**Product brief: 7.5 kVA three-phase isolation transformer**

**Who needs it and why**
- Machine builders feed motor drives from 460 V three-wire supplies.
- The drive must have no metallic connection to the supply, and needs a neutral that the site can earth.
- We want a floor-standing, dry-type isolation transformer in its own case.

**Electrical targets**
- 7.5 kVA continuous at 60 Hz in a room of up to 40 °C
- Output 460 V between lines, with a neutral
- The supply may sit up to 4% high or low. An electrician must be able to bring the no-load output within 2% of 460 V. This is done rarely, with the unit dead.
- Heat into the room: 300 W at most at full load
- Impulse level 10 kV
- Survives a shorted output until the site's 15 A supply fuses clear

**Size, mass, noise**
- Within 600 mm wide, 400 mm deep and 700 mm high
- 105 kg at most
- 45 dB(A) at most at 1 m

**Place and safety**
- Dry indoor room; water may drip on it from above
- No opening admits a 12.5 mm probe once the conduits are fitted
- Bare live metal at least 25.4 mm from the case

**Must fit**
- Four floor anchors, M12 or half-inch
- Two trade size 1 conduits, one for supply and one for load
- Cables with M6 ring lugs on lines, neutral and earth; one earth point for each conduit

**Service**
- Opened with ordinary spanners
- The core and windings can be lifted out for repair

**Volume**
- 500 a year

# The design

**What the rating fixes**

Line current is 7500 / (√3 × 460) = 9.4 A on both sides. The load cases are continuous heat, a shorted output, the weight of iron and copper, and hum at 120 Hz.

**Main choices**

| Choice | Taken | Weighed against it |
|---|---|---|
| Core | One three-leg core, 40 kg | Three single-phase cores with the same legs and 30 mm windows: 69 kg of iron, which takes the unit to about 120 kg |
| Primary | Delta | Star: the supply has no neutral, so a load on one output phase would shift the star point |
| Coil cooling | 10 mm duct, front and back | Duct all round: leg pitch grows from 120 to 140 mm, with 3 kg more iron |
| Case | Vented | Closed: 250 W through 1.2 m² at about 4 W/m²K puts the inside air 50 K above the room |
| Yoke bolts | Beside the core | A 9 mm hole through a 60 mm yoke raises 1.42 T to 1.67 T there |
| Voltage setting | Bolted taps | A switch adds live contacts for a job done rarely |

**Turns, taps and wire**

The primary has 280 turns on 460 V, or 1.64 V a turn. A 60 × 76 mm leg, 95% iron, then carries 1.42 T. The star secondary has 162 turns: 460 × 162/280 = 266 V a phase, 461 V between lines.

Taps at 266, 273, 280, 287 and 294 turns give 2.5% steps. The primary goes outside, where its taps can come out through the wrap.

Each primary coil carries 2500/460 = 5.4 A in 1.7 mm wire, and each secondary 9.4 A in 2.24 mm wire. Both run at 2.4 A/mm². The copper loses 3 × (9.4² × 0.32 + 5.4² × 1.27) ≈ 200 W at about 120 °C. With some 50 W estimated in the core, the total is about 250 W.

**Coils that cool and stay put**

From the leg outward come a 2 mm sleeve, the 8.5 mm secondary, the duct, a 1 mm barrier, the 9 mm primary and a 1 mm wrap. Collars 10 mm high fill in above and below each winding, so sleeve and barrier reach 10 mm past the wire. Coils are 105 mm wide and stand 15 mm apart, or 13 mm at the tap bands.

About 0.35 m² of coil surface sheds 200 W. At 10 W/m²K that is nearly 60 K above the air around it, to be confirmed by a heat run.

A cold unit with its output shorted may draw about 400 A (an estimate). Blocks hold the coils along the legs, wedges hold them across, and baked varnish bonds the turns.

**Holding the core and stopping its hum**

Steel clamps squeeze the yokes with M8 bolts. At 5 N·m each bolt pulls about 3.1 kN, which gives 2 × 3.1 kN / (300 × 44 mm) ≈ 0.5 MPa on the sheets. Tie rods join upper and lower clamps. The upper clamps have 22 mm lifting holes.

The core and coils, about 66 kg, stand on four neoprene pads, 40 × 40 × 10 mm, on two shelves. A flanged rubber bush keeps each bolt off the clamp. With rubber of 5 MPa the stiffness is 4 × (5 × 1190/10 + 5 × 450/6) ≈ 3.9 kN/mm, so the core bounces at about 40 Hz, well below 120 Hz. A slack strap earths it across the rubber.

**A case that breathes**

Air enters between the feet, through 115 floor slots of 40 × 8 mm (352 cm²). It leaves through 92 like slots in two guards (282 cm²), then over panel tops that lean inward at 30° and shed drips outward. Carrying off 250 W at a 20 K rise takes 10 l/s, or 0.4 m/s in the guard slots.

**Terminals and leads**

Seven copper terminals, 20 × 4 mm, stand on one board behind the front panel. Each takes an M6 lug below and the windings' own wires on an M5 stud above. The windings' wire runs unbroken to its lug, so no joint is buried in a coil. Three flexible jumpers, 175 mm between lugs, reach any tap.

**Pieces and processes at 500 a year**

| Pieces | Material | Process and what it asks |
|---|---|---|
| Walls, rails, panels, cover | DC01 steel, 1.5 and 2 mm | Laser, brake, paint; inside radius equal to thickness, holes clear of bends |
| Floor screen, guards | DC01 steel | Turret punch, brake, paint; one slot size |
| Clamps, shelves, board brackets | S235 steel, 4 mm | Laser, brake, paint |
| Core | Grain-oriented steel, 0.3 mm | Shear at 45°, stack, varnish |
| Sleeves, collars, barriers, wraps | Aramid paper | Wind, varnish; round corners |
| Tap bands | Glass tape | Wind over the tap boards, varnish |
| Windings | Enamelled copper, aramid between layers | Wind, varnish |
| Sticks, wedges, blocks | Pultruded GRP | Saw; one section each |
| Terminal and tap boards | GPO-3 laminate | Saw, drill in a jig |
| Terminals | ETP copper | Laser, tin |
| Tap tabs | ETP copper | Progressive die, tin |
| Pads | Neoprene | Steel-rule die |
| Rating plate | 5052 aluminium | Laser, anodise |

Bought: fasteners, clinch nuts and studs, rivets, lugs, wire, sleeving, cable ties, pad bushes and spacers.

**Order of assembly**

1. Wind the coils, weld the tabs to their wire loops, and band the tap boards over the tabs' feet.
2. Stack the legs and lower yoke, clamp them, then lower and wedge the coils.
3. Lace in the top yoke, clamp, varnish and bake.
4. Fit the terminal board over the lead ends; crimp and solder the lugs.
5. Join walls and rails, drop in the screen, and fit shelves and pads.
6. Lower the core over the pad bolts, fit bushes and nuts, and connect the earth strap.
7. Test, then fit guards, panels and cover.

**Check against the brief**

| Target | Verdict |
|---|---|
| 7.5 kVA at 40 °C | To be tested: heat run |
| 460 V output with neutral, isolated | Met by the windings: 461 V at no load; about 200/7500 = 2.7% less at full load |
| Output within 2% | Met by turns: within 1.5% on the best tap |
| 300 W | To be tested; about 250 W expected |
| 10 kV impulse | To be tested |
| Shorted output | To be tested |
| 600 × 400 × 700 mm | Met: 529 × 354 × 610 mm over screw heads |
| 105 kg | Met: 91 kg |
| 45 dB(A) | To be tested |
| Drips | To be tested |
| 12.5 mm probe | Met with conduits fitted: slots 8 mm, drain notches 10 mm wide |
| Live metal 25.4 mm from case | Met: 35 mm, terminal bolt to base rail |
| Anchors, conduits, lugs | Met: four 14.2 × 28.7 mm slots, two 34.9 mm entries, M6 bolts and two earth studs |
| Spanner access, core lifts out | Met: panels, cover and guards come off with 10 mm spanners, and the core lifts out by four holes. Its pad nuts take a 13 mm spanner, and its 490 mm clamps pass between walls 508 mm apart. The guards must come off first, so they are held by M6 × 12 hex flange bolts; button-head screws would need a 4 mm hex key |
| 500 a year | Processes chosen for it; not costed |

**Weak spots**

- A fault from one output line to neutral reaches the supply fuses at only 162/280 = 58% of its current. The installer must protect the load wires separately. Without that, 15 / 0.58 = 26 A could last in a winding rated 9.4 A, so the buyer must be asked to provide output fuses; this is open until the answer is in.
- The glass-polyester pieces stand less heat than the aramid, so the heat run must measure them too.
- With the panels off, 100 N at the top of a wall puts about 900 N on each corner fastener: 100 × 516 / (2 × 30). They hold: 900 / (6 × 2) = 75 MPa on the edges of their holes, and DC01 yields above 140 MPa.
- Tie rods stay at 1.5 N·m, because much more would bend the clamp flanges.
- A tap bolt tightened without a second spanner loads the tap board with 3 N·m / 12 mm = 250 N. The rating plate must call for two 8 mm spanners, and the hold of board and bands under that load is still to be worked out before release.

design.py (build123d, millimetres) builds the pieces and their assembly, and ends with product, the parts list, where each made piece names the folder of its shop programs. Its other words: bodies: what moves as one, the first standing still; joins: how the copies of a body hold; order: each copy with the way it comes from, and how far; in_place: wound, tied or threaded where it sits; yearly: how many are made in a year; spec: the ratings, loads, sizes and flows of such a product; tools: tool points with their payload; harnesses: wires and cables with their ends, holds and runs, cut to length. Part 1 of 2:

FILE: design.py
"""Ventilated dry-type three-phase isolation transformer: 7.5 kVA, 60 Hz, 460 V delta to 460Y/266 V."""
from math import acos, copysign, cos, degrees, pi, radians, sin, sqrt, tan

from build123d import *


# Case
WIDTH, DEPTH, HEIGHT = 512, 338, 610
WALL_T, PANEL_T, FRAME_T = 2, 1.5, 4  # each is also its inside bend radius
RELIEF = 1  # how far a cut edge stays back from a bend
CORNER_R = 2  # on sheet corners that a hand can meet
LIP_PLAY = 0.4  # at each lip of cover, guards and floor screen; the lips spring shut under their screws
POST_W, BASE_Z, FOOT_W = 41, 52, 74
ANCHOR_L, ANCHOR_W, ANCHOR_X, ANCHOR_Y = 28.7, 14.2, 224, 142  # slots for M12 or 1/2 inch anchors
CONDUIT_D, CONDUIT_YS, CONDUIT_Z = 34.9, (-82, -22), 108  # entries for trade size 1 conduit fittings
FOOT_HOLE_D, FOOT_HOLE_Y, FOOT_HOLE_Z = 10, 87, 36
COVER_LIP, COVER_OVERHANG, CORNER_GAP = 28, 5, 0.3
COVER_SCREW_Y, COVER_SCREW_Z, GUARD_SCREW_Y, GUARD_SCREW_Z = 131, 592, 122, 516
PANEL_W, PANEL_BOTTOM, PANEL_TOP = 490, 94, 472
SLOPE_W, SLOPE_L, SLOPE_ANGLE = 420, 87, 30
PANEL_SCREW_X, PANEL_SCREW_ZS = 233, (193, 414)
RAIL_L, RAIL_H, RAIL_FLANGE, RAIL_SCREW_X, RAIL_SCREW_Z = 500, 64, 20, 117, 76
RAIL_STUD_Z = 106  # a flush stud in each post earths the rail and keeps the corner square
NOTCH_W, NOTCH_H = 10, 11
FLOOR_L, FLOOR_LIP_L, FLOOR_LIP_H, FLOOR_NOTCH = 498, 440, 34, 10  # it drops in past the walls' nuts and studs
GUARD_Y, GUARD_Z, GUARD_H, GUARD_SILL, GUARD_LIP = 106, 476, 127, 57, 22
GUARD_TAB_W, GUARD_TAB_H = 28, 100
VENT_L, VENT_W, VENT_PITCH, FLOOR_VENTS, GUARD_VENTS = 40, 8, (20, 55), (23, 5), (23, 2)
PLATE_W, PLATE_H, PLATE_T, PLATE_Z, PLATE_MARGIN = 176, 142, 0.8, 391, 5
SCREW_HOLE, CLINCH_HOLE, BASE_RIVET_HOLE, PLATE_RIVET_HOLE = 8, 8.75, 6.3, 3.3
M5_HOLE, M6_HOLE, M8_HOLE, LEAD_STUD, RAIL_STUD = 5.5, 6.6, 9, 5, 6

# Shelves and pads
SHELF_BOLT_Y, SHELF_BOLT_Z = 72, 172
SHELF_L, SHELF_W, SHELF_H, SHELF_Z, EARTH_Y = 280, 52, 46, 198, 120
PAD_L, PAD_W, PAD_T, PAD_R, PAD_X, PAD_HOLE = 40, 40, 10, 3, 226, 18
PAD_WASHER_D, PAD_WASHER_T, CUSHION_T = 30, 1.5, 6  # a flanged rubber bush keeps each stud and its washer off the clamp
SPACER_D, SPACER_L = 12, 12  # the washer seats on it when bush and pad are squeezed by 1.2 together

# Core and clamps
LEG_W, STACK, LEG_PITCH, WINDOW_H = 60, 76, 120, 180  # 1.42 T at 1.64 V a turn
LAP, PACKETS = 8, 8  # the mitres overlap; they change sides every second sheet and are drawn as eight packets
LOWER_L, LOWER_H, UPPER_L, UPPER_H, CLAMP_FLANGE = 490, 60, 430, 76, 45
CLAMP_SETBACK, CLAMP_BOLT_X = 8, 158
TIE_X, TIE_Y, TIE_L = 186, 64, 230  # rods at 1.5 N m, more would bend the flanges; the varnish locks their nuts
LIFT_D, LIFT_Z = 22, 50  # lifting holes, reached with the cover off
SOCKET_HOLE, STRAP_X = 20, 206  # the way to each pad nut, and the earth strap's place beside it

# Coils
COIL_H, COLLAR_H, SLEEVE_PLAY, SLEEVE_R = 166, 10, 1, 3
SLEEVE_T, SECONDARY_T, DUCT, BARRIER_T, PRIMARY_T, WRAP_T = 2, 8.5, 10, 1, 9, 1  # from the leg outward
PRIMARY_LAYERS, SECONDARY_LAYERS, LAYER_PAPER = 4, 3, 0.25  # the aramid between the layers is drawn as part of each winding
PRIMARY_TURNS, TAP_TURNS, SECONDARY_TURNS = 280, 7, 162
PRIMARY_WIRE, SECONDARY_WIRE = 1.7, 2.24  # 2.4 A/mm2
STICK_W, STICK_WAIST, STICK_HEAD, STICK_X = 8, 4, 2, 22
WEDGE_W, WEDGE_T, WEDGE_BEVEL, BLOCK_L, BLOCK_W = 50, 4, 60, 34, 10
TAP_COUNT, TAP_PITCH, TAP_X, TAP_FIRST = 5, 13, 10, 8
TAP_W, TAP_T, TAP_FOOT, TAP_L, TAP_HOLE_AT = 12, 3, 16, 26, 18
TAP_BOARD_W, TAP_BOARD_T, TAB_HOLE, TAB_SINK, BAND_W, BAND_T = 50, 6, 13, 16, 10, 1
LEAD_D, DELTA_D, LEAD_WAY, LEAD_X = 3.7, 3.1, 5, 11  # the ends of secondary and primary, in silicone-coated glass sleeving
VOLTS, VA, HZ = 460, 7500, 60

# Terminal board, as seen from the rating plate
BOARD_L, BOARD_H, BOARD_T, BOARD_Y, BOARD_Z = 380, 130, 6, -108, 150  # back face and lower edge; 12 clear of each shelf
BRACKET_W, BRACKET_L, BRACKET_H, BRACKET_X, BOARD_BOLT_Z = 32, 56, 42, 174, 242
TERMINAL_W, TERMINAL_L, TERMINAL_T, TERMINAL_X = 20, 82, 4, 20  # half-hard copper
LUG_Z, LUG_EDGE, TERMINAL_RIVETS, RIVET_HOLE = 132, 12, (29, 43), 4.3  # rivets above the M6 lug hole
LEAD_Z, NEUTRAL_X = 192, 60  # the leads' studs clamp copper only

# Wiring, as seen from the rating plate
LINK_Z, OUTPUT_Z, STAR_Z, DELTA_ZS = 210, 224, 238, (266, 252, 252)  # rows of the terminal board, so that no lead lies on another
FEED_HOLE, STAR_PITCH, CABLE_TIE_SPAN = 6, 10, 10  # a hole for each lead, and two for each tie
DELTA_ANGLE = 30  # of the lower lug on each H; the jumper's stands square to it
DELTA_TIE_XS, NEUTRAL_TIE_XS = ((-100, -5, 85), (-70,), (50,)), ((-80, 40), (23,), (97,))  # by coil
LEAD_BEND, LEAD_RAMP, LEAD_STRAIGHT = 11, 30, 4  # room for a bend; slope down to the board; straight beside a hole, tie or lug
TAPE_INSET, LOOP_L, WELD_L = 20, 11, 1  # tapes from the ends of the secondary; a tap's loop and its weld
DELTA_LS, OUTPUT_LS = ((114, 95, 90, 102), (132, 102), (132, 102)), (18, 106, 156)  # from the winding, hold by hold, to the lug
NEUTRAL_LS = (165, 120, 79), (121, 65), (121, 65)
JUMPER_L, JUMPER_BOW, STRAP_L, STRAP_BOW = 175, 20, 130, 30  # between the lugs; a jumper reaches all five taps

# Sizes that follow
COVER_W, COVER_D = WIDTH + 2 * (PANEL_T + LIP_PLAY), DEPTH + 2 * COVER_OVERHANG
FLOOR_D = DEPTH - 4 * WALL_T - 2 * LIP_PLAY
CORE_L, CORE_H = 2 * LEG_PITCH + LEG_W, WINDOW_H + 2 * LEG_W
LOWER_Z = SHELF_Z + PAD_T
CORE_Z = LOWER_Z + LOWER_H + CLAMP_SETBACK + WINDOW_H / 2
UPPER_Z = CORE_Z + WINDOW_H / 2 + CLAMP_SETBACK
BLOCK_H = CLAMP_SETBACK + (WINDOW_H - COIL_H) / 2
WINDING_H = COIL_H - 2 * COLLAR_H
WINDING_Z = CORE_Z - WINDING_H / 2
WEDGE_TIP = WEDGE_T * tan(radians(WEDGE_BEVEL))
BARRIER_AT = SLEEVE_T + SECONDARY_T
PRIMARY_AT = BARRIER_AT + BARRIER_T
DUCT_Y = STACK / 2 + WEDGE_T + BARRIER_AT
WRAP_AT = PRIMARY_AT + PRIMARY_T
COIL_Y = DUCT_Y + DUCT + BARRIER_T + PRIMARY_T + WRAP_T
SECONDARY_START, PRIMARY_START = (0, SECONDARY_T - DUCT_Y - LEAD_D / 2), (-LEAD_X, -DUCT_Y - DUCT - BARRIER_T - DELTA_D / 2)
MIDDLE_TAP = TAP_COUNT // 2
TAP_Z = TAP_FIRST + MIDDLE_TAP * TAP_PITCH - WINDING_H / 2  # the middle tap, from the middle of the coil
TAP_BOARD_H = COIL_H + 2 * TAP_Z
SIDES = (-1, 1)
LEG_XS = (-LEG_PITCH, 0, LEG_PITCH)
TERMINAL_XS = [x + s * TERMINAL_X for s in SIDES for x in LEG_XS] + [NEUTRAL_X]  # H1, H2, H3, X1, X2, X3, X0
TAP_ROWS = [((-1) ** k, TAP_Z + (k - MIDDLE_TAP) * TAP_PITCH) for k in range(TAP_COUNT)]  # side and height
TAP_LOOPS = [(s * (TAP_X - PRIMARY_WIRE), z) for s, z in TAP_ROWS]
TAB_HOLES = [(s * (TAP_X + TAP_T / 2), z - TAP_Z) for s, z in TAP_ROWS]
BOARD_RIVETS = [(x, LUG_Z + z) for x in TERMINAL_XS for z in TERMINAL_RIVETS]
BOARD_BOLTS = [(s * BRACKET_X, BOARD_BOLT_Z) for s in SIDES]
OUTPUT_FEEDS = [(x + TERMINAL_X, OUTPUT_Z) for x in LEG_XS]
NEUTRAL_FEEDS = [(NEUTRAL_X + s * STAR_PITCH, STAR_Z) for s in (0, *SIDES)]
DELTA_FEEDS = [(x - TERMINAL_X, z) for x, z in zip(LEG_XS, DELTA_ZS)]
NEUTRAL_ZS = (LINK_Z, STAR_Z, STAR_Z)
CABLE_TIE_HOLES = [(x, z + s * CABLE_TIE_SPAN / 2) for xs, z in zip(DELTA_TIE_XS + NEUTRAL_TIE_XS, DELTA_ZS + NEUTRAL_ZS) for x in xs for s in SIDES]
BOARD_HOLES = ((BOARD_RIVETS + CABLE_TIE_HOLES, RIVET_HOLE), (BOARD_BOLTS, M6_HOLE), (OUTPUT_FEEDS + NEUTRAL_FEEDS + DELTA_FEEDS, FEED_HOLE))
PLATE_RIVETS = [(s * (PLATE_W / 2 - PLATE_MARGIN), u * (PLATE_H / 2 - PLATE_MARGIN)) for s in SIDES for u in SIDES]
ON_EDGE = (Align.CENTER, Align.MIN)
ON_END = (Align.CENTER, Align.CENTER, Align.MIN)


def paired(*points):
    """Each point and its mirror image."""
    return [(s * u, v) for u, v in points for s in SIDES]


def folded(t, *corners):
    """Section of bent sheet, by the corners of its outer face, anticlockwise."""
    with BuildSketch() as section:
        with BuildLine():
            Polyline(*corners)
            offset(amount=t, side=Side.LEFT)
        make_face()
        for corner in corners[1:-1]:
            fillet(vertices().sort_by_distance(corner)[1], t)
            fillet(vertices().sort_by_distance(corner)[0], 2 * t)
    return section.sketch


def make_left_wall():
    """Outer face on x = 0, with two corner posts and a foot folded toward +x."""
    half = DEPTH / 2
    post_x = WIDTH / 2 - PANEL_SCREW_X
    with BuildPart() as wall:
        with BuildSketch(Plane.XY.offset(BASE_Z)):
            add(folded(WALL_T, (POST_W, half), (0, half), (0, -half), (POST_W, -half)))
        extrude(amount=HEIGHT - 2 * PANEL_T - BASE_Z)
        with BuildSketch(Plane.XZ):
            add(folded(WALL_T, (0, BASE_Z), (0, 0), (FOOT_W, 0)))
        extrude(amount=half - 2 * WALL_T - RELIEF, both=True)
        fillet(wall.edges().filter_by(Axis.Z).group_by(Axis.X)[-1], CORNER_R)
        with BuildSketch():
            with Locations([(WIDTH / 2 - ANCHOR_X, s * ANCHOR_Y) for s in SIDES]):
                SlotOverall(ANCHOR_L, ANCHOR_W)
        extrude(amount=WALL_T, mode=Mode.SUBTRACT)
        with BuildSketch(Plane.YZ):
            for y, z, d in ((FOOT_HOLE_Y, FOOT_HOLE_Z, FOOT_HOLE_D), (SHELF_BOLT_Y, SHELF_BOLT_Z, M8_HOLE),
                            (GUARD_SCREW_Y, GUARD_SCREW_Z, M6_HOLE), (COVER_SCREW_Y, COVER_SCREW_Z, CLINCH_HOLE)):
                with Locations(paired((y, z))):
                    Circle(d / 2)
        extrude(amount=WALL_T, mode=Mode.SUBTRACT)
        with BuildSketch(Plane.XZ):
            with Locations([(post_x, z) for z in PANEL_SCREW_ZS]):
                Circle(CLINCH_HOLE / 2)
            with Locations((post_x, RAIL_SCREW_Z)):
                Circle(BASE_RIVET_HOLE / 2)
            with Locations((post_x, RAIL_STUD_Z)):
                Circle(RAIL_STUD / 2)
            with Locations((post_x, BASE_Z)):
                SlotOverall(2 * NOTCH_H, NOTCH_W, rotation=90)
        extrude(amount=half, both=True, mode=Mode.SUBTRACT)
    return wall.part


def make_right_wall():
    with BuildPart() as wall:
        add(make_left_wall(), rotation=(0, 0, 180))
        with BuildSketch(Plane.YZ):
            with Locations([(y, CONDUIT_Z) for y in CONDUIT_YS]):
                Circle(CONDUIT_D / 2)
        extrude(amount=-WALL_T, mode=Mode.SUBTRACT)
    return wall.part


def make_base_rail():
    fixings = paired((RAIL_SCREW_X, 0), (PANEL_SCREW_X, 0))
    with BuildPart() as rail:
        with BuildSketch(Plane.YZ):
            add(folded(WALL_T, (0, RAIL_H), (0, 0), (RAIL_FLANGE, 0)))  # the flange carries the screen
        extrude(amount=RAIL_L / 2, both=True)
        with BuildSketch(Plane.XZ):
            with Locations(paired((RAIL_SCREW_X, RAIL_SCREW_Z - BASE_Z))):
                Circle(SCREW_HOLE / 2)
            with Locations(paired((PANEL_SCREW_X, RAIL_SCREW_Z - BASE_Z))):
                Circle(BASE_RIVET_HOLE / 2)
            with Locations(paired((PANEL_SCREW_X, RAIL_STUD_Z - BASE_Z))):
                Circle(M6_HOLE / 2)
            with Locations(fixings):  # drain notches through the bend
                SlotOverall(2 * NOTCH_H, NOTCH_W, rotation=90)
        extrude(amount=-(2 * WALL_T + RELIEF), mode=Mode.SUBTRACT)
    return rail.part


def make_floor_screen():
    half = FLOOR_D / 2
    with BuildPart() as screen:
        with BuildSketch(Plane.YZ):
            add(folded(PANEL_T, (-half, FLOOR_LIP_H), (-half, 0), (half, 0), (half, FLOOR_LIP_H)))
        extrude(amount=FLOOR_L / 2, both=True)
        with GridLocations(FLOOR_L, FLOOR_D, 2, 2):
            Box(FLOOR_L - FLOOR_LIP_L, 2 * FLOOR_NOTCH, FLOOR_LIP_H, align=ON_END, mode=Mode.SUBTRACT)
        with BuildSketch():
            with GridLocations(*VENT_PITCH, *FLOOR_VENTS):
                SlotOverall(VENT_L, VENT_W, rotation=90)
        extrude(amount=PANEL_T, mode=Mode.SUBTRACT)
        with BuildSketch(Plane.XZ):
            with Locations(paired((RAIL_SCREW_X, RAIL_SCREW_Z - BASE_Z - WALL_T))):
                Circle(CLINCH_HOLE / 2)
        extrude(amount=half, both=True, mode=Mode.SUBTRACT)
    return screen.part


def make_panel():
    """Outer face on y = 0; the top slopes inward to let the warm air out."""
    lean = radians(SLOPE_ANGLE)
    tip = (SLOPE_L * sin(lean), PANEL_TOP + SLOPE_L * cos(lean))
    with BuildPart() as panel:
        with BuildSketch(Plane.YZ):
            add(folded(PANEL_T, tip, (0, PANEL_TOP), (0, PANEL_BOTTOM)))
        extrude(amount=PANEL_W / 2, both=True)
        with Locations([(s * PANEL_W / 2, 0, PANEL_TOP - 2 * RELIEF) for s in SIDES]):
            Box(PANEL_W - SLOPE_W, 2 * SLOPE_L, SLOPE_L, align=ON_END, mode=Mode.SUBTRACT)
        ends = panel.edges().filter_by(Axis.Y).group_by(Axis.X)
        tips = panel.faces().sort_by(Axis.Z)[-1].edges().sort_by(SortBy.LENGTH)[:2]
        fillet(ends[0] + ends[-1] + tips, CORNER_R)
        with BuildSketch(Plane.XZ):
            with Locations(paired(*[(PANEL_SCREW_X, z) for z in PANEL_SCREW_ZS])):
                Circle(SCREW_HOLE / 2)
            with Locations((0, PLATE_Z)), Locations(PLATE_RIVETS):
                Circle(PLATE_RIVET_HOLE / 2)
        extrude(amount=-PANEL_T, mode=Mode.SUBTRACT)
    return panel.part


def make_vent_guard():
    """A slotted tray from wall to wall that keeps hands out of the vent; its sill shuts off the gaps beside the slope."""
    half, middle, short = WIDTH / 2 - WALL_T - LIP_PLAY, GUARD_H / 2, 2 * WALL_T + RELIEF
    with BuildPart() as guard:
        with BuildSketch(Plane.YZ):
            add(folded(WALL_T, (-GUARD_SILL, -middle), (0, -middle), (0, middle), (-GUARD_LIP, middle)))
        extrude(amount=half - short, both=True)
        with BuildSketch(Plane.XY.offset(short - middle)):
            add(folded(WALL_T, (half, -GUARD_TAB_W), (half, 0), (-half, 0), (-half, -GUARD_TAB_W)))
        extrude(amount=GUARD_TAB_H)
        with BuildSketch(Plane.XZ):
            with GridLocations(*VENT_PITCH, *GUARD_VENTS):
                SlotOverall(VENT_L, VENT_W, rotation=90)
        extrude(amount=WALL_T, mode=Mode.SUBTRACT)
        with BuildSketch(Plane.YZ):
            with Locations((GUARD_Y - GUARD_SCREW_Y, GUARD_SCREW_Z - GUARD_Z - middle)):
                Circle(SCREW_HOLE / 2)
        extrude(amount=half, both=True, mode=Mode.SUBTRACT)
    return guard.part


def make_cover():
    """Top face on z = 0; the long lips close over the ends of the short ones."""
    notch = 2 * (2 * PANEL_T + RELIEF)
    with BuildPart() as cover:
        Box(COVER_W, COVER_D, COVER_LIP, align=(Align.CENTER, Align.CENTER, Align.MAX))
        fillet(cover.edges().group_by(Axis.Z)[-1], 2 * PANEL_T)
        offset(amount=-PANEL_T, openings=cover.faces().sort_by(Axis.Z)[0])
        with GridLocations(COVER_W, COVER_D, 2, 2):
            Box(notch, notch, notch, mode=Mode.SUBTRACT)
        with GridLocations(COVER_W, COVER_D - 2 * PANEL_T - CORNER_GAP, 2, 2):
            Box(notch, CORNER_GAP, 2 * COVER_LIP, mode=Mode.SUBTRACT)
        with BuildSketch(Plane.YZ):
            with Locations(paired((COVER_SCREW_Y, COVER_SCREW_Z - HEIGHT))):
                Circle(SCREW_HOLE / 2)
        extrude(amount=COVER_W / 2, both=True, mode=Mode.SUBTRACT)
    return cover.part


def make_rating_plate():
    with BuildPart() as plate:
        with BuildSketch():
            RectangleRounded(PLATE_W, PLATE_H, CORNER_R)
            with Locations(PLATE_RIVETS):
                Circle(PLATE_RIVET_HOLE / 2, mode=Mode.SUBTRACT)
        extrude(amount=PLATE_T)
    return plate.part


def make_shelf():
    pad_x = WIDTH / 2 - WALL_T - PAD_X
    with BuildPart() as shelf:
        with BuildSketch(Plane.XZ):
            add(folded(FRAME_T, (SHELF_W, 0), (0, 0), (0, -SHELF_H)))
        extrude(amount=SHELF_L / 2, both=True)
        with BuildSketch():
            for y, d in ((TIE_Y, M8_HOLE), (EARTH_Y, M6_HOLE)):
                with Locations((pad_x, -y), (pad_x, y)):
                    Circle(d / 2)
        extrude(amount=-FRAME_T, mode=Mode.SUBTRACT)
        with BuildSketch(Plane.YZ):
            with Locations(paired((SHELF_BOLT_Y, SHELF_BOLT_Z - SHELF_Z))):
                Circle(M8_HOLE / 2)
        extrude(amount=FRAME_T, mode=Mode.SUBTRACT)
    return shelf.part


def make_vibration_pad():
    # drawn unloaded, with its half of the squeeze added to the bush's
    with BuildPart() as pad:
        with BuildSketch():
            RectangleRounded(PAD_L, PAD_W, PAD_R)
            Circle(PAD_HOLE / 2, mode=Mode.SUBTRACT)
        extrude(amount=PAD_T)
    return pad.part


def make_lower_clamp():
    with BuildPart() as clamp:
        with BuildSketch(Plane.YZ):
            add(folded(FRAME_T, (-CLAMP_FLANGE, 0), (0, 0), (0, LOWER_H), (-CLAMP_FLANGE, LOWER_H)))
        extrude(amount=LOWER_L / 2, both=True)
        below = ((BRACKET_X, M6_HOLE), (PAD_X, PAD_HOLE))
        above = ((TIE_X, M8_HOLE), (STRAP_X, M6_HOLE), (PAD_X, SOCKET_HOLE))
        for z, holes in ((0, below), (LOWER_H - FRAME_T, above)):
            with BuildSketch(Plane.XY.offset(z)):
                for x, d in holes:
                    with Locations(paired((x, STACK / 2 - TIE_Y))):
                        Circle(d / 2)
            extrude(amount=FRAME_T, mode=Mode.SUBTRACT)
        with BuildSketch(Plane.XZ):
            with Locations(paired((CLAMP_BOLT_X, LOWER_H / 2))):
                Circle(M8_HOLE / 2)
        extrude(amount=FRAME_T, mode=Mode.SUBTRACT)
    return clamp.part


def make_upper_clamp():
    with BuildPart() as clamp:
        with BuildSketch(Plane.YZ):
            add(folded(FRAME_T, (-CLAMP_FLANGE, 0), (0, 0), (0, UPPER_H)))
        extrude(amount=UPPER_L / 2, both=True)
        with BuildSketch():
            with Locations(paired((TIE_X, STACK / 2 - TIE_Y))):
                Circle(M8_HOLE / 2)
        extrude(amount=FRAME_T, mode=Mode.SUBTRACT)
        with BuildSketch(Plane.XZ):
            with Locations(paired((CLAMP_BOLT_X, LOWER_H / 2))):
                Circle(M8_HOLE / 2)
            with Locations(paired((TIE_X, LIFT_Z))):
                Circle(LIFT_D / 2)
        extrude(amount=FRAME_T, mode=Mode.SUBTRACT)
    return clamp.part


def laminated(sheet):
    """Packets of sheets, pushed to one end and the other in turn; `sheet` gives the corners for a shift."""
    with BuildPart() as stack:
        for k in range(PACKETS):
            with BuildSketch(Plane.XZ.offset(STACK * (k / PACKETS - 0.5))):
                Polygon(*sheet((-1) ** k * LAP / 2), align=None)
            extrude(amount=STACK / PACKETS)
    return stack.part


def make_core_yoke():
    end, vee = CORE_L / 2, LEG_W / 2
    return laminated(lambda s: [(-end - s, 0), (end - s, 0), (end - LEG_W - s, LEG_W), (vee - s, LEG_W), (0, vee + s),
                                (s - vee, LEG_W), (LEG_W - end - s, LEG_W)])


def make_outer_core_leg():
    side = LEG_W / 2
    return laminated(lambda s: [(-side, s - CORE_H / 2), (side, s - WINDOW_H / 2), (side, s + WINDOW_H / 2), (-side, s + CORE_H / 2)])


def make_centre_core_leg():
    side, end = LEG_W / 2, WINDOW_H / 2
    return laminated(lambda s: [(0, s - end - side), (side, s - end), (side, s + end), (0, s + end + side), (-side, s + end), (-side, s - end)])


def coil_outline(out, duct):
    """Width, depth and corner radius, `out` from the mandrel; the ducts lie in front and behind only."""
    return LEG_W + 2 * (SLEEVE_PLAY + out), STACK + 2 * (WEDGE_T + duct + out), SLEEVE_R + out


def wound(start, build, height, duct=0, lead=None):
    """A layer of the coil; a collar is notched at `lead` for the start of its winding."""
    with BuildPart() as layer:
        with BuildSketch():
            RectangleRounded(*coil_outline(start + build, duct))
            RectangleRounded(*coil_outline(start, duct), mode=Mode.SUBTRACT)
            if lead:
                with Locations(lead):
                    Rectangle(LEAD_WAY, LEAD_WAY, mode=Mode.SUBTRACT)
        extrude(amount=height / 2, both=True)
    return layer.part


def make_coil_sleeve():
    return wound(0, SLEEVE_T, COIL_H)


def make_secondary_winding():
    return wound(SLEEVE_T, SECONDARY_T, WINDING_H)


def make_inner_collar():
    return wound(SLEEVE_T, SECONDARY_T, COLLAR_H, lead=SECONDARY_START)


def make_barrier():
    return wound(BARRIER_AT, BARRIER_T, COIL_H, DUCT)


def make_primary_winding():
    return wound(PRIMARY_AT, PRIMARY_T, WINDING_H, DUCT)


def make_outer_collar():
    return wound(PRIMARY_AT, PRIMARY_T, COLLAR_H, DUCT, PRIMARY_START)


def make_outer_wrap():
    """Covers the primary and keeps the tabs off it; only the raised loops of the wire come through."""
    with BuildPart() as wrap:
        add(wound(WRAP_AT, WRAP_T, COIL_H, DUCT))
        with BuildSketch(Plane.XZ), Locations(TAP_LOOPS):
            Circle(LEAD_WAY / 2)
        extrude(amount=COIL_Y, mode=Mode.SUBTRACT)
    return wrap.part


def dog_bone():
    head, waist, top = STICK_W / 2, STICK_WAIST / 2, DUCT / 2
    quarter = [(waist, top - STICK_HEAD - (head - waist)), (head, top - STICK_HEAD), (head, top)]
    half = [(x, -y) for x, y in reversed(quarter)] + quarter
    return half + [(-x, -y) for x, y in half]


def make_duct_stick():
    with BuildPart() as stick:
        with BuildSketch():
            Polygon(*dog_bone(), align=None)
        extrude(amount=COIL_H / 2, both=True)
    return stick.part


def make_coil_wedge():
    # driven in point first; the aramid shims that set its fit are left out
    side, end = WEDGE_T / 2, COIL_H / 2
    with BuildPart() as wedge:
        with BuildSketch(Plane.YZ):
            Polygon((-side, -end), (side, WEDGE_TIP - end), (side, end), (-side, end), align=None)
        extrude(amount=WEDGE_W / 2, both=True)
    return wedge.part


def make_support_block():
    with BuildPart() as block:
        Box(BLOCK_W, BLOCK_L, BLOCK_H)
    return block.part


def make_tap_tab():
    with BuildPart() as tab:
        with BuildSketch():
            add(folded(TAP_T, (TAP_FOOT, 0), (0, 0), (0, -TAP_L)))
        extrude(amount=TAP_W / 2, both=True)
        with BuildSketch(Plane.YZ):
            with Locations((-TAP_HOLE_AT, 0)):
                Circle(M5_HOLE / 2)
        extrude(amount=TAP_T, mode=Mode.SUBTRACT)
    return tab.part


def make_tap_board():
    """Holds down the feet of the five tabs, which stand through it; the countersinks clear their bends."""
    with BuildPart() as board:
        Box(TAP_BOARD_W, TAP_BOARD_H, TAP_BOARD_T, align=ON_END)
        with Locations(TAB_HOLES), Locations(Rot(180, 0, 0)):
            CounterSinkHole(TAB_HOLE / 2, TAB_SINK / 2, counter_sink_angle=90)
    return board.part


def make_tap_band():
    """Glass tape, wound tight round the coil and over an end of the tap board."""
    width, depth, radius = coil_outline(WRAP_AT + WRAP_T, DUCT)
    centre, edge = Vector(width / 2 - radius, radius - depth / 2), Vector(TAP_BOARD_W / 2, -COIL_Y - TAP_T - TAP_BOARD_T)
    reach = edge - centre
    tangent = centre + reach.normalized().rotate(Axis.Z, degrees(acos(radius / reach.length))) * radius
    with BuildSketch() as inside:
        RectangleRounded(width, depth, radius)
        Polygon(edge, tangent, (-tangent.X, tangent.Y), (-edge.X, edge.Y), align=None)
    with BuildPart() as band:
        with BuildSketch():
            offset(inside.sketch, BAND_T)
            add(inside.sketch, mode=Mode.SUBTRACT)
        extrude(amount=BAND_W / 2, both=True)
    return band.part


def make_board_bracket():
    with BuildPart() as bracket:
        with BuildSketch(Plane.YZ):
            add(folded(FRAME_T, (0, BRACKET_H), (0, 0), (BRACKET_L, 0)))
        extrude(amount=BRACKET_W / 2, both=True)
        with Locations((0, -TIE_Y - BOARD_Y, FRAME_T)):
            Hole(M6_HOLE / 2)
        with Locations(Plane.XZ), Locations((0, BOARD_BOLT_Z - LOWER_Z - FRAME_T)):
            Hole(M6_HOLE / 2)
    return bracket.part


def make_terminal():  # takes an M6 cable lug at its origin
    with BuildPart() as terminal:
        with BuildSketch():
            with Locations((0, -LUG_EDGE)):
                RectangleRounded(TERMINAL_W, TERMINAL_L, CORNER_R, align=ON_EDGE)
            Circle(M6_HOLE / 2, mode=Mode.SUBTRACT)
            with Locations([(0, y) for y in TERMINAL_RIVETS]):
                Circle(RIVET_HOLE / 2, mode=Mode.SUBTRACT)
            with Locations((0, LEAD_Z - LUG_Z)):
                Circle(LEAD_STUD / 2, mode=Mode.SUBTRACT)
        extrude(amount=TERMINAL_T)
    return terminal.part


def make_terminal_board():
    with BuildPart() as board:
        with BuildSketch():
            Rectangle(BOARD_L, BOARD_H, align=ON_EDGE)
            for places, d in BOARD_HOLES:
                with Locations((0, -BOARD_Z)), Locations(places):
                    Circle(d / 2, mode=Mode.SUBTRACT)
        extrude(amount=BOARD_T)
    return board.part


# Standard parts
FLATS = {5: 8, 6: 10, 8: 13}
FLANGE_T, M6_NUT_H, M8_NUT_H = 1.2, 6, 6.8
WASHER_T = {5: 1, 6: 1.6, 8: 1.6}
SPRING_T = {5: 1, 6: 1.2}
LEAD_LUG = dict(hole=5.3, palm=10, t=1.7, length=21, tube=4.8, bore=3.1, barrel=7)  # an ISO 7089 washer lies flat on the palm
DELTA_LUG = dict(LEAD_LUG, t=1.6, tube=4.2, bore=2.6)
EARTH_LUG = dict(hole=6.4, palm=12, t=2, length=30, tube=7.5, bore=5.5, barrel=11)
STAR_LUG = dict(EARTH_LUG, hole=5.3)


def hexagon(d, height, flange):
    with BuildPart() as head:
        with BuildSketch():
            RegularPolygon(FLATS[d] / 2, 6, major_radius=False)
        extrude(amount=height)
        Cone(FLATS[d] / 2 + 1.7 * height, FLATS[d] / 2 - 0.2, height, align=ON_END, mode=Mode.INTERSECT)
        if flange:
            Cylinder(flange / 2, FLANGE_T, align=ON_END)
    return head.part


def make_bolt(d, length, head, flange=0):
    with BuildPart() as bolt:
        add(hexagon(d, head, flange))
        with Locations((0, 0, -length)):
            Cylinder(d / 2, length, align=ON_END)
        chamfer(bolt.edges().group_by(Axis.Z)[0], 0.6)
    return bolt.part


def make_nut(d, height, flange=0):
    with BuildPart() as nut:
        add(hexagon(d, height, flange))
        Hole(d / 2)
    return nut.part


def make_lock_nut():
    with BuildPart() as nut:
        add(hexagon(8, 6.8, 0))
        Cylinder(6, 9.2, align=ON_END)
        Hole(4)
    return nut.part


def make_washer(bore, outside, t):
    with BuildPart() as washer:
        Cylinder(outside / 2, t, align=ON_END)
        Hole(bore / 2)
    return washer.part


def make_pad_bush():
    with BuildPart() as bush:
        Cylinder(PAD_WASHER_D / 2, CUSHION_T, align=ON_END)
        with BuildSketch():
            Circle(PAD_HOLE / 2)
        extrude(amount=-FRAME_T)
        Hole(SPACER_D / 2)
    return bush.part


def make_tie_rod():
    with BuildPart() as rod:
        with Locations((0, 0, -TIE_L)):
            Cylinder(4, TIE_L, align=ON_END)
        chamfer(rod.edges().filter_by(GeomType.CIRCLE), 0.6)
    return rod.part


def make_rivet(d, grip):
    rim, crown = 0.875 * d, 0.6 * d
    with BuildPart() as rivet:
        with BuildSketch(Plane.XZ):
            with BuildLine():
                TangentArc((0, crown), (rim, 0), tangent=(1, 0))
                Polyline((rim, 0), (d / 2, 0), (d / 2, -grip), (rim, -grip))
                TangentArc((0, -grip - crown), (rim, -grip), tangent=(1, 0))
                Line((0, -grip - crown), (0, crown))
            make_face()
        revolve(axis=Axis.Z)
    return rivet.part


def make_clinch_nut():
    with BuildPart() as nut:
        Cylinder(5.5, 4, align=ON_END)
        with BuildSketch():
            Circle(CLINCH_HOLE / 2)
        extrude(amount=-0.9)
        Hole(3)
    return nut.part


def make_clinch_stud(d, length):
    with BuildPart() as stud:
        Cylinder(d / 2, length, align=ON_END)
        chamfer(stud.edges().group_by(Axis.Z)[-1], 0.6)
    return stud.part


def make_lug(hole, palm, t, length, tube, bore, barrel):
    mouth = Plane.YZ.offset(length - palm / 2)
    with BuildPart() as lug:
        with BuildSketch():
            Circle(palm / 2)
            Rectangle(palm / 2, palm, align=(Align.MIN, Align.CENTER))
            Circle(hole / 2, mode=Mode.SUBTRACT)
        extrude(amount=t)
        with BuildSketch(Plane.YZ.offset(palm / 2)):
            RectangleRounded(palm, t, t / 5, align=ON_EDGE)
        with BuildSketch(mouth.offset(-barrel)):
            RectangleRounded(tube, tube, tube / 2 - 0.1, align=ON_EDGE)
        loft()
        with BuildSketch(mouth), Locations((0, tube / 2)):
            Circle(tube / 2)
            Circle(bore / 2, mode=Mode.SUBTRACT)
        extrude(amount=-barrel)
    return lug.part


# Places
UP, DOWN, FRONT, BACK, LEFT, RIGHT = (0, 0, 1), (0, 0, -1), (0, -1, 0), (0, 1, 0), (-1, 0, 0), (1, 0, 0)
HALF_TURN = Rot(0, 0, 180)


def facing(way, x, y, z):
    return Plane((x, y, z), z_dir=way).location


def twice(*places):
    """The places, then the same on the opposite side of the product."""
    return [*places, *[HALF_TURN * place for place in places]]


def at(places, part, lift=0):
    """A copy at each place, lifted along that place's axis."""
    return [place * Pos(0, 0, lift) * part for place in places]


def behind(places, part, depth):
    """The part turned over, on the far side of each joint."""
    return at([place * Rot(180, 0, 0) for place in places], part, depth)


COILS = [HALF_TURN * Pos(x, 0, CORE_Z) for x in LEG_XS]  # taps, terminals and earth studs face the panel with the rating plate
COLLARS = [coil * Pos(0, 0, s * (COIL_H - COLLAR_H) / 2) for coil in COILS for s in SIDES]
STICKS = [coil * Pos(s * STICK_X, u * (DUCT_Y + DUCT / 2), 0) for coil in COILS for u in SIDES for s in SIDES]
WEDGES = [coil * place for coil in COILS for place in twice(Pos(0, (STACK + WEDGE_T) / 2, 0))]
BLOCKS = [coil * Pos(s * STICK_X, v * (STACK / 2 + FRAME_T + BLOCK_L / 2), u * (COIL_H + BLOCK_H) / 2)  # in line with the sticks
          for u in SIDES for coil in COILS for v in SIDES for s in SIDES]
TAPS = [coil * Pos(s * TAP_X, -COIL_Y, z) * Rot(0, 90 - 90 * s, 0) for coil in COILS for s, z in TAP_ROWS]
TAP_BOARDS = [coil * Pos(0, 0, TAP_Z) * Plane.XZ.offset(COIL_Y + TAP_T).location for coil in COILS]
BANDS = [coil * Pos(0, 0, TAP_Z + s * (TAP_BOARD_H - BAND_W) / 2) for coil in COILS for s in SIDES]
TAP_JOINTS = [tap * Plane((0, -TAP_HOLE_AT, 0), FRONT, LEFT).location for tap in TAPS[MIDDLE_TAP::TAP_COUNT]]
BOARD_FACE = HALF_TURN * Plane.XZ.offset(BOARD_T - BOARD_Y).location
LUG_JOINTS = [BOARD_FACE * Pos(x, LUG_Z, TERMINAL_T) for x in TERMINAL_XS]
LEAD_JOINTS = [BOARD_FACE * Pos(x, LEAD_Z, TERMINAL_T) * Rot(0, 0, DELTA_ANGLE if k < 3 else 90) for k, x in enumerate(TERMINAL_XS)]
JUMPER_JOINTS = [joint * Pos(0, 0, DELTA_LUG["t"]) * Rot(0, 0, 90) for joint in LEAD_JOINTS[:3]]  # a second lug on each H
TOP_LUGS = [joint * Pos(0, 0, lug["t"]) for joint, lug in zip(JUMPER_JOINTS + LEAD_JOINTS[3:], 6 * [LEAD_LUG] + [STAR_LUG])]
PADS = [Pos(x, y, SHELF_Z) for x, y in paired((PAD_X, -TIE_Y), (PAD_X, TIE_Y))]
TIES = [Pos(x, y, CORE_Z) for x, y in paired((TIE_X, -TIE_Y), (TIE_X, TIE_Y))]
CLAMP_JOINTS = [facing(FRONT, s * CLAMP_BOLT_X, 0, z + LOWER_H / 2) for z in (LOWER_Z, UPPER_Z) for s in SIDES]
SHELF_JOINTS = twice(*[facing(LEFT, -WIDTH / 2, s * SHELF_BOLT_Y, SHELF_BOLT_Z) for s in SIDES])
BRACKET_JOINTS = [facing(DOWN, s * BRACKET_X, TIE_Y, LOWER_Z) for s in SIDES]
BOARD_JOINTS = [BOARD_FACE * Pos(x, z) for x, z in BOARD_BOLTS]
STRAP_JOINTS = [Pos(STRAP_X, -TIE_Y, LOWER_Z + LOWER_H) * Rot(0, 0, -90), Pos(PAD_X, -EARTH_Y, SHELF_Z) * HALF_TURN]
# The core is earthed through a bared outer sheet, its clamps and the strap; clamps, shelves, walls, rails and guards are bare where they bear.
EARTH_POINT = [Pos(x, EARTH_Y, SHELF_Z) for x in (PAD_X, -PAD_X)]  # M6 studs, each for two of the site's earth lugs
PANEL_SCREWS = twice(*[facing(FRONT, s * PANEL_SCREW_X, -DEPTH / 2 - PANEL_T, z) for s in SIDES for z in PANEL_SCREW_ZS])
RAIL_SCREWS = twice(*[facing(FRONT, s * RAIL_SCREW_X, WALL_T - DEPTH / 2, RAIL_SCREW_Z) for s in SIDES])
BASE_RIVETS = twice(*[facing(FRONT, s * PANEL_SCREW_X, -DEPTH / 2, RAIL_SCREW_Z) for s in SIDES])
RAIL_STUDS = twice(*[facing(BACK, s * PANEL_SCREW_X, -DEPTH / 2, RAIL_STUD_Z) for s in SIDES])
COVER_SCREWS = twice(*[facing(LEFT, -COVER_W / 2, s * COVER_SCREW_Y, COVER_SCREW_Z) for s in SIDES])
GUARD_SCREWS = twice(*[facing(LEFT, -WIDTH / 2, s * GUARD_SCREW_Y, GUARD_SCREW_Z) for s in SIDES])
PLATE = HALF_TURN * Plane.XZ.offset(DEPTH / 2 + PANEL_T).location * Pos(0, PLATE_Z)


if __name__ == "__main__":
    screw, guard_screw, m6_bolt, stud = (make_bolt(6, length, 6.6, flange=14.2) for length in (10, 12, 20, 25))
    m6_nut, m8_nut = make_nut(6, M6_NUT_H, flange=14.2), make_nut(8, 8, flange=17.9)
    m5_washer, m6_washer = make_washer(5.3, 10, WASHER_T[5]), make_washer(6.4, 12, WASHER_T[6])
    m5_spring, m6_spring = make_washer(5.1, 10, SPRING_T[5]), make_washer(6.1, 12, SPRING_T[6])  # conical, and pressed flat by their nuts
    m5_plain_nut, m6_plain_nut, clinch_nut, lug = make_nut(5, 4.7), make_nut(6, 5.2), make_clinch_nut(), make_lug(**LEAD_LUG)
    yoke, yoke_place = make_core_yoke(), Pos(0, 0, -CORE_H / 2)
    clamp_face, tie_face, spacer_top = STACK / 2 + FRAME_T, UPPER_Z + FRAME_T - CORE_Z, M8_NUT_H + SPACER_L
    assembly = Compound(children=[
        Pos(-WIDTH / 2, 0, 0) * make_left_wall(),  # Left wall-1
        Pos(WIDTH / 2, 0, 0) * make_right_wall(),  # Right wall-1
        *at(twice(Pos(0, WALL_T - DEPTH / 2, BASE_Z)), make_base_rail()),  # Base rail
        Pos(0, 0, BASE_Z + WALL_T) * make_floor_screen(),  # Floor screen-1
        *at(twice(Pos(0, -DEPTH / 2 - PANEL_T, 0)), make_panel()),  # Panel
        *at(twice(Pos(0, -GUARD_Y, GUARD_Z + GUARD_H / 2)), make_vent_guard()),  # Vent guard
        Pos(0, 0, HEIGHT) * make_cover(),  # Cover-1
        PLATE * make_rating_plate(),  # Rating plate-1
        *at(twice(Pos(WALL_T - WIDTH / 2, 0, SHELF_Z)), make_shelf()),  # Shelf
        *at(PADS, make_vibration_pad()),  # Vibration pad
        *at(twice(Pos(0, -STACK / 2, LOWER_Z)), make_lower_clamp()),  # Lower clamp
        *at(twice(Pos(0, -STACK / 2, UPPER_Z)), make_upper_clamp()),  # Upper clamp
        *[COILS[1] * Rot(turn, 0, 0) * yoke_place * yoke for turn in (0, 180)],  # Core yoke
        *at(twice(COILS[0]), make_outer_core_leg()),  # Outer core leg
        COILS[1] * make_centre_core_leg(),  # Centre core leg-1
        *at(COILS, make_coil_sleeve()),  # Coil sleeve
        *at(COILS, make_secondary_winding()),  # Secondary winding
        *at(COLLARS, make_inner_collar()),  # Inner collar
        *at(STICKS, make_duct_stick()),  # Duct stick
        *at(COILS, make_barrier()),  # Barrier
        *at(COILS, make_primary_winding()),  # Primary winding
        *at(COLLARS, make_outer_collar()),  # Outer collar
        *at(COILS, make_outer_wrap()),  # Outer wrap
        *at(TAPS, make_tap_tab()),  # Tap tab
        *at(TAP_BOARDS, make_tap_board()),  # Tap board
        *at(BANDS, make_tap_band()),  # Tap band
        *at(WEDGES, make_coil_wedge()),  # Coil wedge
        *at(BLOCKS, make_support_block()),  # Support block
        *at([HALF_TURN * Pos(s * BRACKET_X, BOARD_Y, LOWER_Z + FRAME_T) for s in SIDES], make_board_bracket()),  # Board bracket
        BOARD_FACE * Pos(0, BOARD_Z, -BOARD_T) * make_terminal_board(),  # Terminal board-1
        *at([BOARD_FACE * Pos(x, LUG_Z) for x in TERMINAL_XS], make_terminal()),  # Terminal
        *at(PANEL_SCREWS, screw),  # Panel screw
        *at(RAIL_SCREWS, screw),  # Screen screw
        *at(COVER_SCREWS, screw),  # Cover screw
        *behind(PANEL_SCREWS, clinch_nut, PANEL_T + WALL_T),  # Panel nut
        *behind(RAIL_SCREWS, clinch_nut, WALL_T + LIP_PLAY + PANEL_T),  # Screen nut
        *behind(COVER_SCREWS, clinch_nut, PANEL_T + LIP_PLAY + WALL_T),  # Cover nut
        *at(GUARD_SCREWS, guard_screw),  # Guard screw
        *behind(GUARD_SCREWS, m6_nut, 2 * WALL_T + LIP_PLAY),  # Guard nut
        *at(BASE_RIVETS, make_rivet(6, 2 * WALL_T)),  # Base rivet
        *at(RAIL_STUDS, make_clinch_stud(RAIL_STUD, 12)),  # Rail stud
        *at(RAIL_STUDS, m6_nut, 2 * WALL_T),  # Rail nut
        *at([PLATE * Pos(x, y, PLATE_T) for x, y in PLATE_RIVETS], make_rivet(3, PLATE_T + PANEL_T)),  # Plate rivet
        *behind([BOARD_FACE * Pos(x, z) for x, z in BOARD_RIVETS], make_rivet(4, TERMINAL_T + BOARD_T), BOARD_T),  # Terminal rivet
        *at(SHELF_JOINTS, make_bolt(8, 16, 8.1, flange=18)),  # Shelf bolt
        *behind(SHELF_JOINTS, m8_nut, WALL_T + FRAME_T),  # Shelf nut
        *behind(PADS, make_bolt(8, 40, 5.3), FRAME_T),  # Pad bolt
        *at(PADS, make_nut(8, M8_NUT_H)),  # Pad stud nut
        *at(PADS, make_washer(8.4, SPACER_D, SPACER_L), M8_NUT_H),  # Pad spacer
        *at(PADS, make_pad_bush(), PAD_T + FRAME_T),  # Pad bush
        *at(PADS, make_washer(8.4, PAD_WASHER_D, PAD_WASHER_T), spacer_top),  # Pad washer
        *at(PADS, make_lock_nut(), spacer_top + PAD_WASHER_T),  # Pad nut
        *at(CLAMP_JOINTS, make_washer(8.4, 16, WASHER_T[8]), clamp_face),  # Clamp washer
        *at(CLAMP_JOINTS, make_bolt(8, 100, 5.3), clamp_face + WASHER_T[8]),  # Clamp bolt
        *behind(CLAMP_JOINTS, m8_nut, clamp_face),  # Clamp nut
        *at(TIES, make_tie_rod(), TIE_L / 2),  # Tie rod
        *at(TIES, m8_nut, tie_face) + behind(TIES, m8_nut, tie_face),  # Tie nut
        *at(BRACKET_JOINTS + BOARD_JOINTS, m6_bolt),  # Bracket bolt
        *behind(BRACKET_JOINTS, m6_nut, 2 * FRAME_T) + behind(BOARD_JOINTS, m6_nut, BOARD_T + FRAME_T),  # Bracket nut
        *behind(LUG_JOINTS, make_bolt(6, 20, 4), TERMINAL_T + WASHER_T[6]),  # Terminal bolt
        *behind(LUG_JOINTS, m6_washer, TERMINAL_T) + at(LUG_JOINTS, m6_washer),  # Terminal washer
        *at(LUG_JOINTS, m6_spring, WASHER_T[6]),  # Terminal lock washer
        *at(LUG_JOINTS, m6_plain_nut, WASHER_T[6] + SPRING_T[6]),  # Terminal nut
        *at(LEAD_JOINTS[:3], make_lug(**DELTA_LUG)),  # Delta lug
        *at(LEAD_JOINTS[3:6], lug),  # Lead lug
        LEAD_JOINTS[6] * make_lug(**STAR_LUG),  # Star lug-1
        *at(JUMPER_JOINTS + TAP_JOINTS, lug),  # Jumper lug
        *at(LEAD_JOINTS, make_clinch_stud(LEAD_STUD, 16), -TERMINAL_T),  # Lead stud
        *at(TOP_LUGS, m5_washer),  # Lead washer
        *at(TOP_LUGS, m5_spring, WASHER_T[5]),  # Lead lock washer
        *at(TOP_LUGS, m5_plain_nut, WASHER_T[5] + SPRING_T[5]),  # Lead nut
        *behind(TAP_JOINTS, make_bolt(5, 16, 3.5), TAP_T + WASHER_T[5]),  # Tap bolt
        *behind(TAP_JOINTS, m5_washer, TAP_T) + at(TAP_JOINTS, m5_washer, LEAD_LUG["t"]),  # Tap washer
        *at(TAP_JOINTS, m5_spring, LEAD_LUG["t"] + WASHER_T[5]),  # Tap lock washer
        *at(TAP_JOINTS, m5_plain_nut, LEAD_LUG["t"] + WASHER_T[5] + SPRING_T[5]),  # Tap nut
        *at(STRAP_JOINTS, make_lug(**EARTH_LUG)),  # Earth lug
        *at(STRAP_JOINTS, m6_washer, EARTH_LUG["t"]),  # Strap washer
        *at(STRAP_JOINTS, make_bolt(6, 20, 4), EARTH_LUG["t"] + WASHER_T[6]),  # Strap bolt
        *behind(STRAP_JOINTS, m6_nut, FRAME_T),  # Strap nut
        *behind(EARTH_POINT, stud, FRAME_T),  # Earth stud
        *at(EARTH_POINT, m6_nut),  # Stud nut
        *at(EARTH_POINT, m6_washer, M6_NUT_H) + at(EARTH_POINT, m6_washer, M6_NUT_H + WASHER_T[6]),  # Earth washer
        *at(EARTH_POINT, m6_spring, M6_NUT_H + 2 * WASHER_T[6]),  # Earth lock washer
        *at(EARTH_POINT, m6_plain_nut, M6_NUT_H + 2 * WASHER_T[6] + SPRING_T[6]),  # Earth nut
    ])


def copies(name, first, last=None):
    return [f"{name}-{k}" for k in range(first, (last or first) + 1)]


def put(name, first, last, way, travel=30, side=None):
    """Copies that come in from `way`; inside the case they are first brought round from `side`."""
    route = {"path": [Vector(way) * travel, Vector(side) * 70]} if side else {"from": way, "travel": travel}
    return {"put": copies(name, first, last), **route}


def coil_steps(n):
    """Each layer is wound tight on the one before."""
    wind = lambda *which: {"put": copies(*which), "in_place": "wound"}
    return {"group": f"coil {n}", "steps": [
        {"put": copies("Coil sleeve", n)}, wind("Inner collar", 2 * n - 1, 2 * n), wind("Secondary winding", n),
        put("Duct stick", 4 * n - 3, 4 * n - 2, BACK), put("Duct stick", 4 * n - 1, 4 * n, FRONT), wind("Barrier", n),
        wind("Outer collar", 2 * n - 1, 2 * n), wind("Primary winding", n), wind("Outer wrap", n),
        put("Tap tab", TAP_COUNT * (n - 1) + 1, TAP_COUNT * n, BACK), put("Tap board", n, n, BACK), wind("Tap band", 2 * n - 1, 2 * n)]}


def coil_joins(n, leg):
    """Glue is the baked varnish."""
    # each piece lists the varnish, but core and coils are clamped, then dipped and baked as one, before the board goes on
    sleeve, secondary, barrier, primary, wrap, board = (
        f"{name}-{n}" for name in ("Coil sleeve", "Secondary winding", "Barrier", "Primary winding", "Outer wrap", "Tap board"))
    own = lambda name, count, after=0: copies(name, after + count * (n - 1) + 1, after + count * n)
    sticks, collars, taps = own("Duct stick", 4), own("Outer collar", 2), own("Tap tab", TAP_COUNT) + own("Tap band", 2)
    varnished = {leg: copies("Core yoke", 1, 2) + own("Coil wedge", 2),
                 sleeve: [secondary] + own("Inner collar", 2) + own("Coil wedge", 2),
                 secondary: sticks,
                 barrier: sticks + collars,
                 primary: [barrier, wrap] + collars,
                 wrap: taps,
                 board: taps,
                 **dict(zip(collars, (own("Support block", 4), own("Support block", 4, 12))))}
    return [[a, b, "glue"] for b, others in varnished.items() for a in others]

def bolted(name, count, head_side, nut_side):
    """An electrical joint: bolt, two flat washers, conical washer and nut."""
    return [put(f"{name} washer", 1, count, head_side, 10), put(f"{name} bolt", 1, count, head_side, 22),
            put(f"{name} washer", count + 1, 2 * count, nut_side, 18), put(f"{name} lock washer", 1, count, nut_side, 18),
            put(f"{name} nut", 1, count, nut_side, 18)]


# Wiring, Dyn1: both windings run the same way round, and end on their own H and X; the primary starts on the H before, the secondary on X0.
# Supply, load and site earth are the installer's wires, and come in through the conduit entries.
PRIMARY_AMPS, LINE_AMPS = round(VA / 3 / VOLTS, 1), round(VA / sqrt(3) / VOLTS, 1)
PRIMARY_LEAD, SECONDARY_LEAD = (f"{pi * d ** 2 / 4:.2f} mm2 enamel brown" for d in (PRIMARY_WIRE, SECONDARY_WIRE))
EXIT_Z, FACE_Y = CORE_Z - (COIL_H + BLOCK_H) / 2, BOARD_Y - BOARD_T
BARREL_Y = FACE_Y - TERMINAL_T - LEAD_LUG["tube"] / 2
DROP_Y = BARREL_Y + 2 * LEAD_BEND


def via(x, y, z):
    """A point or a heading, given as seen from the rating plate."""
    return [-x, -y, z]


def barrel(joint, lug, beyond=0):
    """The mouth of a lug's barrel."""
    return list((joint * Pos(lug["length"] - lug["palm"] / 2 + beyond, 0, lug["tube"] / 2)).position)


def ring(copy, on, joint, lug, **fitting):
    return {"on": on, "drawn": copy, "by": f"ring M{int(lug['hole'])}", "at": barrel(joint, lug),
            "out": list(joint.x_axis.direction), "row": list(joint.z_axis.direction), **fitting}


def winding_end(winding, x, y, z=WINDING_Z, way=DOWN):
    """The winding's own wire, laid in while the coil is wound."""
    return {"on": winding, "by": "lead", "at": via(x, y, z), "out": via(*way), "fitted_in_place": True}


def from_coil(x, y):
    """Down past the lower collar, then out between the support blocks, halfway between coil and clamp."""
    return [via(x, y, EXIT_Z), via(x, DROP_Y, EXIT_Z)]


def board_ties(xs, y, z):
    """ETFE ties 3.6 wide, for 150 C, each through two holes of the terminal board."""
    return {f"tie{k}": {"tie": "Terminal board-1", "at": via(x, y, z), "along": RIGHT} for k, x in enumerate(xs, 1)}


def sleeved(colour, way_out, holds, way_in, lengths):
    """A winding lead, sleeved from end to end and bent by hand: along `way_out` to its holds, then along `way_in` to its lug."""
    held = [step for pair in zip(holds, lengths[1:]) for step in pair]
    return {"via": ["coil", lengths[0], *way_out, *held, *way_in, "lug"], "cover": f"{colour} sleeve", "dressed": True}


def tap_loops(n):
    """Each raised loop is stripped and resistance-welded to its tab, clear of the coil, before the tab is laid on the wrap."""
    ends, runs, wires = {}, [], []
    for k, (u, z) in enumerate(TAP_LOOPS):
        x, y, turns = LEG_XS[n - 1] + u, WRAP_T - COIL_Y, PRIMARY_TURNS + (MIDDLE_TAP - k) * TAP_TURNS
        turn, tab, net = f"turn{turns}", f"tab{k + 1}", f"H{n}" if k == MIDDLE_TAP else f"P{n}-{turns}"
        ends[turn] = winding_end(f"Primary winding-{n}", x, y, CORE_Z + z, FRONT) | {"row": UP, "pitch": PRIMARY_WIRE}
        ends[tab] = {"on": f"Tap tab-{TAP_COUNT * (n - 1) + k + 1}", "by": "weld", "at": via(x, y - LOOP_L - WELD_L, CORE_Z + z), "out": via(*BACK)}
        runs.append({"via": [turn, LOOP_L, tab], "dressed": True})
        wires += [[net, f"{turn}.{leg}", f"{tab}.1", PRIMARY_LEAD, PRIMARY_AMPS] for leg in ((1, 2) if k else (1,))]  # the lowest is the wire's end
    return {"name": f"Tap loops {n}", "after": f"Tap tab-{TAP_COUNT * n}", "ends": ends, "runs": runs, "wires": wires}


def delta_lead(n):
    """Through the board, and along its front to the H before."""
    k, h, flat = n - 1, (n - 2) % 3 + 1, FACE_Y - DELTA_D / 2
    x, y, (hole, z), joint = LEG_XS[k] + PRIMARY_START[0], PRIMARY_START[1], DELTA_FEEDS[k], LEAD_JOINTS[h - 1]
    ties, knee = board_ties(DELTA_TIE_XS[k], flat, z), barrel(joint, DELTA_LUG, 2 * LEAD_STRAIGHT)
    way_out = [via(x, y, EXIT_Z), via(x, DROP_Y + LEAD_BEND, EXIT_Z), via(hole, BOARD_Y + LEAD_STRAIGHT, z), via(hole, FACE_Y - LEAD_BEND, z),
               via(hole + (LEAD_RAMP if h > n else -LEAD_RAMP), flat, z)]
    return {"name": f"Primary start {n}", "after": f"Delta lug-{h}", "holds": ties,
            "ends": {"coil": winding_end(f"Primary winding-{n}", x, y),
                     "lug": ring(f"Delta lug-{h}", f"Terminal-{h}", joint, DELTA_LUG, fitted_in_place=True)},
            "runs": [sleeved("black", way_out, ties, [via(-knee[0], flat, z), knee], DELTA_LS[k])],
            "wires": [[f"H{h}", "coil.1", "lug.1", PRIMARY_LEAD, PRIMARY_AMPS]]}


def output_lead(n):
    """The last turn ends at the top; glass tape holds the lead on the winding, down the duct, before the sticks are laid."""
    x, y, (hole, z), winding = LEG_XS[n - 1] + LEAD_X, -DUCT_Y - LEAD_D / 2, OUTPUT_FEEDS[n - 1], f"Secondary winding-{n}"
    tapes = {f"tape{k}": {"by": "tape", "on": winding, "at": via(x, y, CORE_Z - s * (WINDING_H / 2 - TAPE_INSET)), "along": DOWN, "after": winding}
             for k, s in enumerate(SIDES, 1)}
    return {"name": f"Secondary end {n}", "after": f"Lead lug-{n}", "holds": tapes,
            "ends": {"coil": winding_end(winding, x, y, WINDING_Z + WINDING_H - SECONDARY_WIRE),
                     "lug": ring(f"Lead lug-{n}", f"Terminal-{n + 3}", LEAD_JOINTS[n + 2], LEAD_LUG, fitted_in_place=True)},
            "runs": [sleeved("yellow", [], tapes, [*from_coil(x, y), via(hole, DROP_Y, z), via(hole, BARREL_Y, z)], OUTPUT_LS)],
            "wires": [[f"X{n}", "coil.1", "lug.1", SECONDARY_LEAD, LINE_AMPS]]}
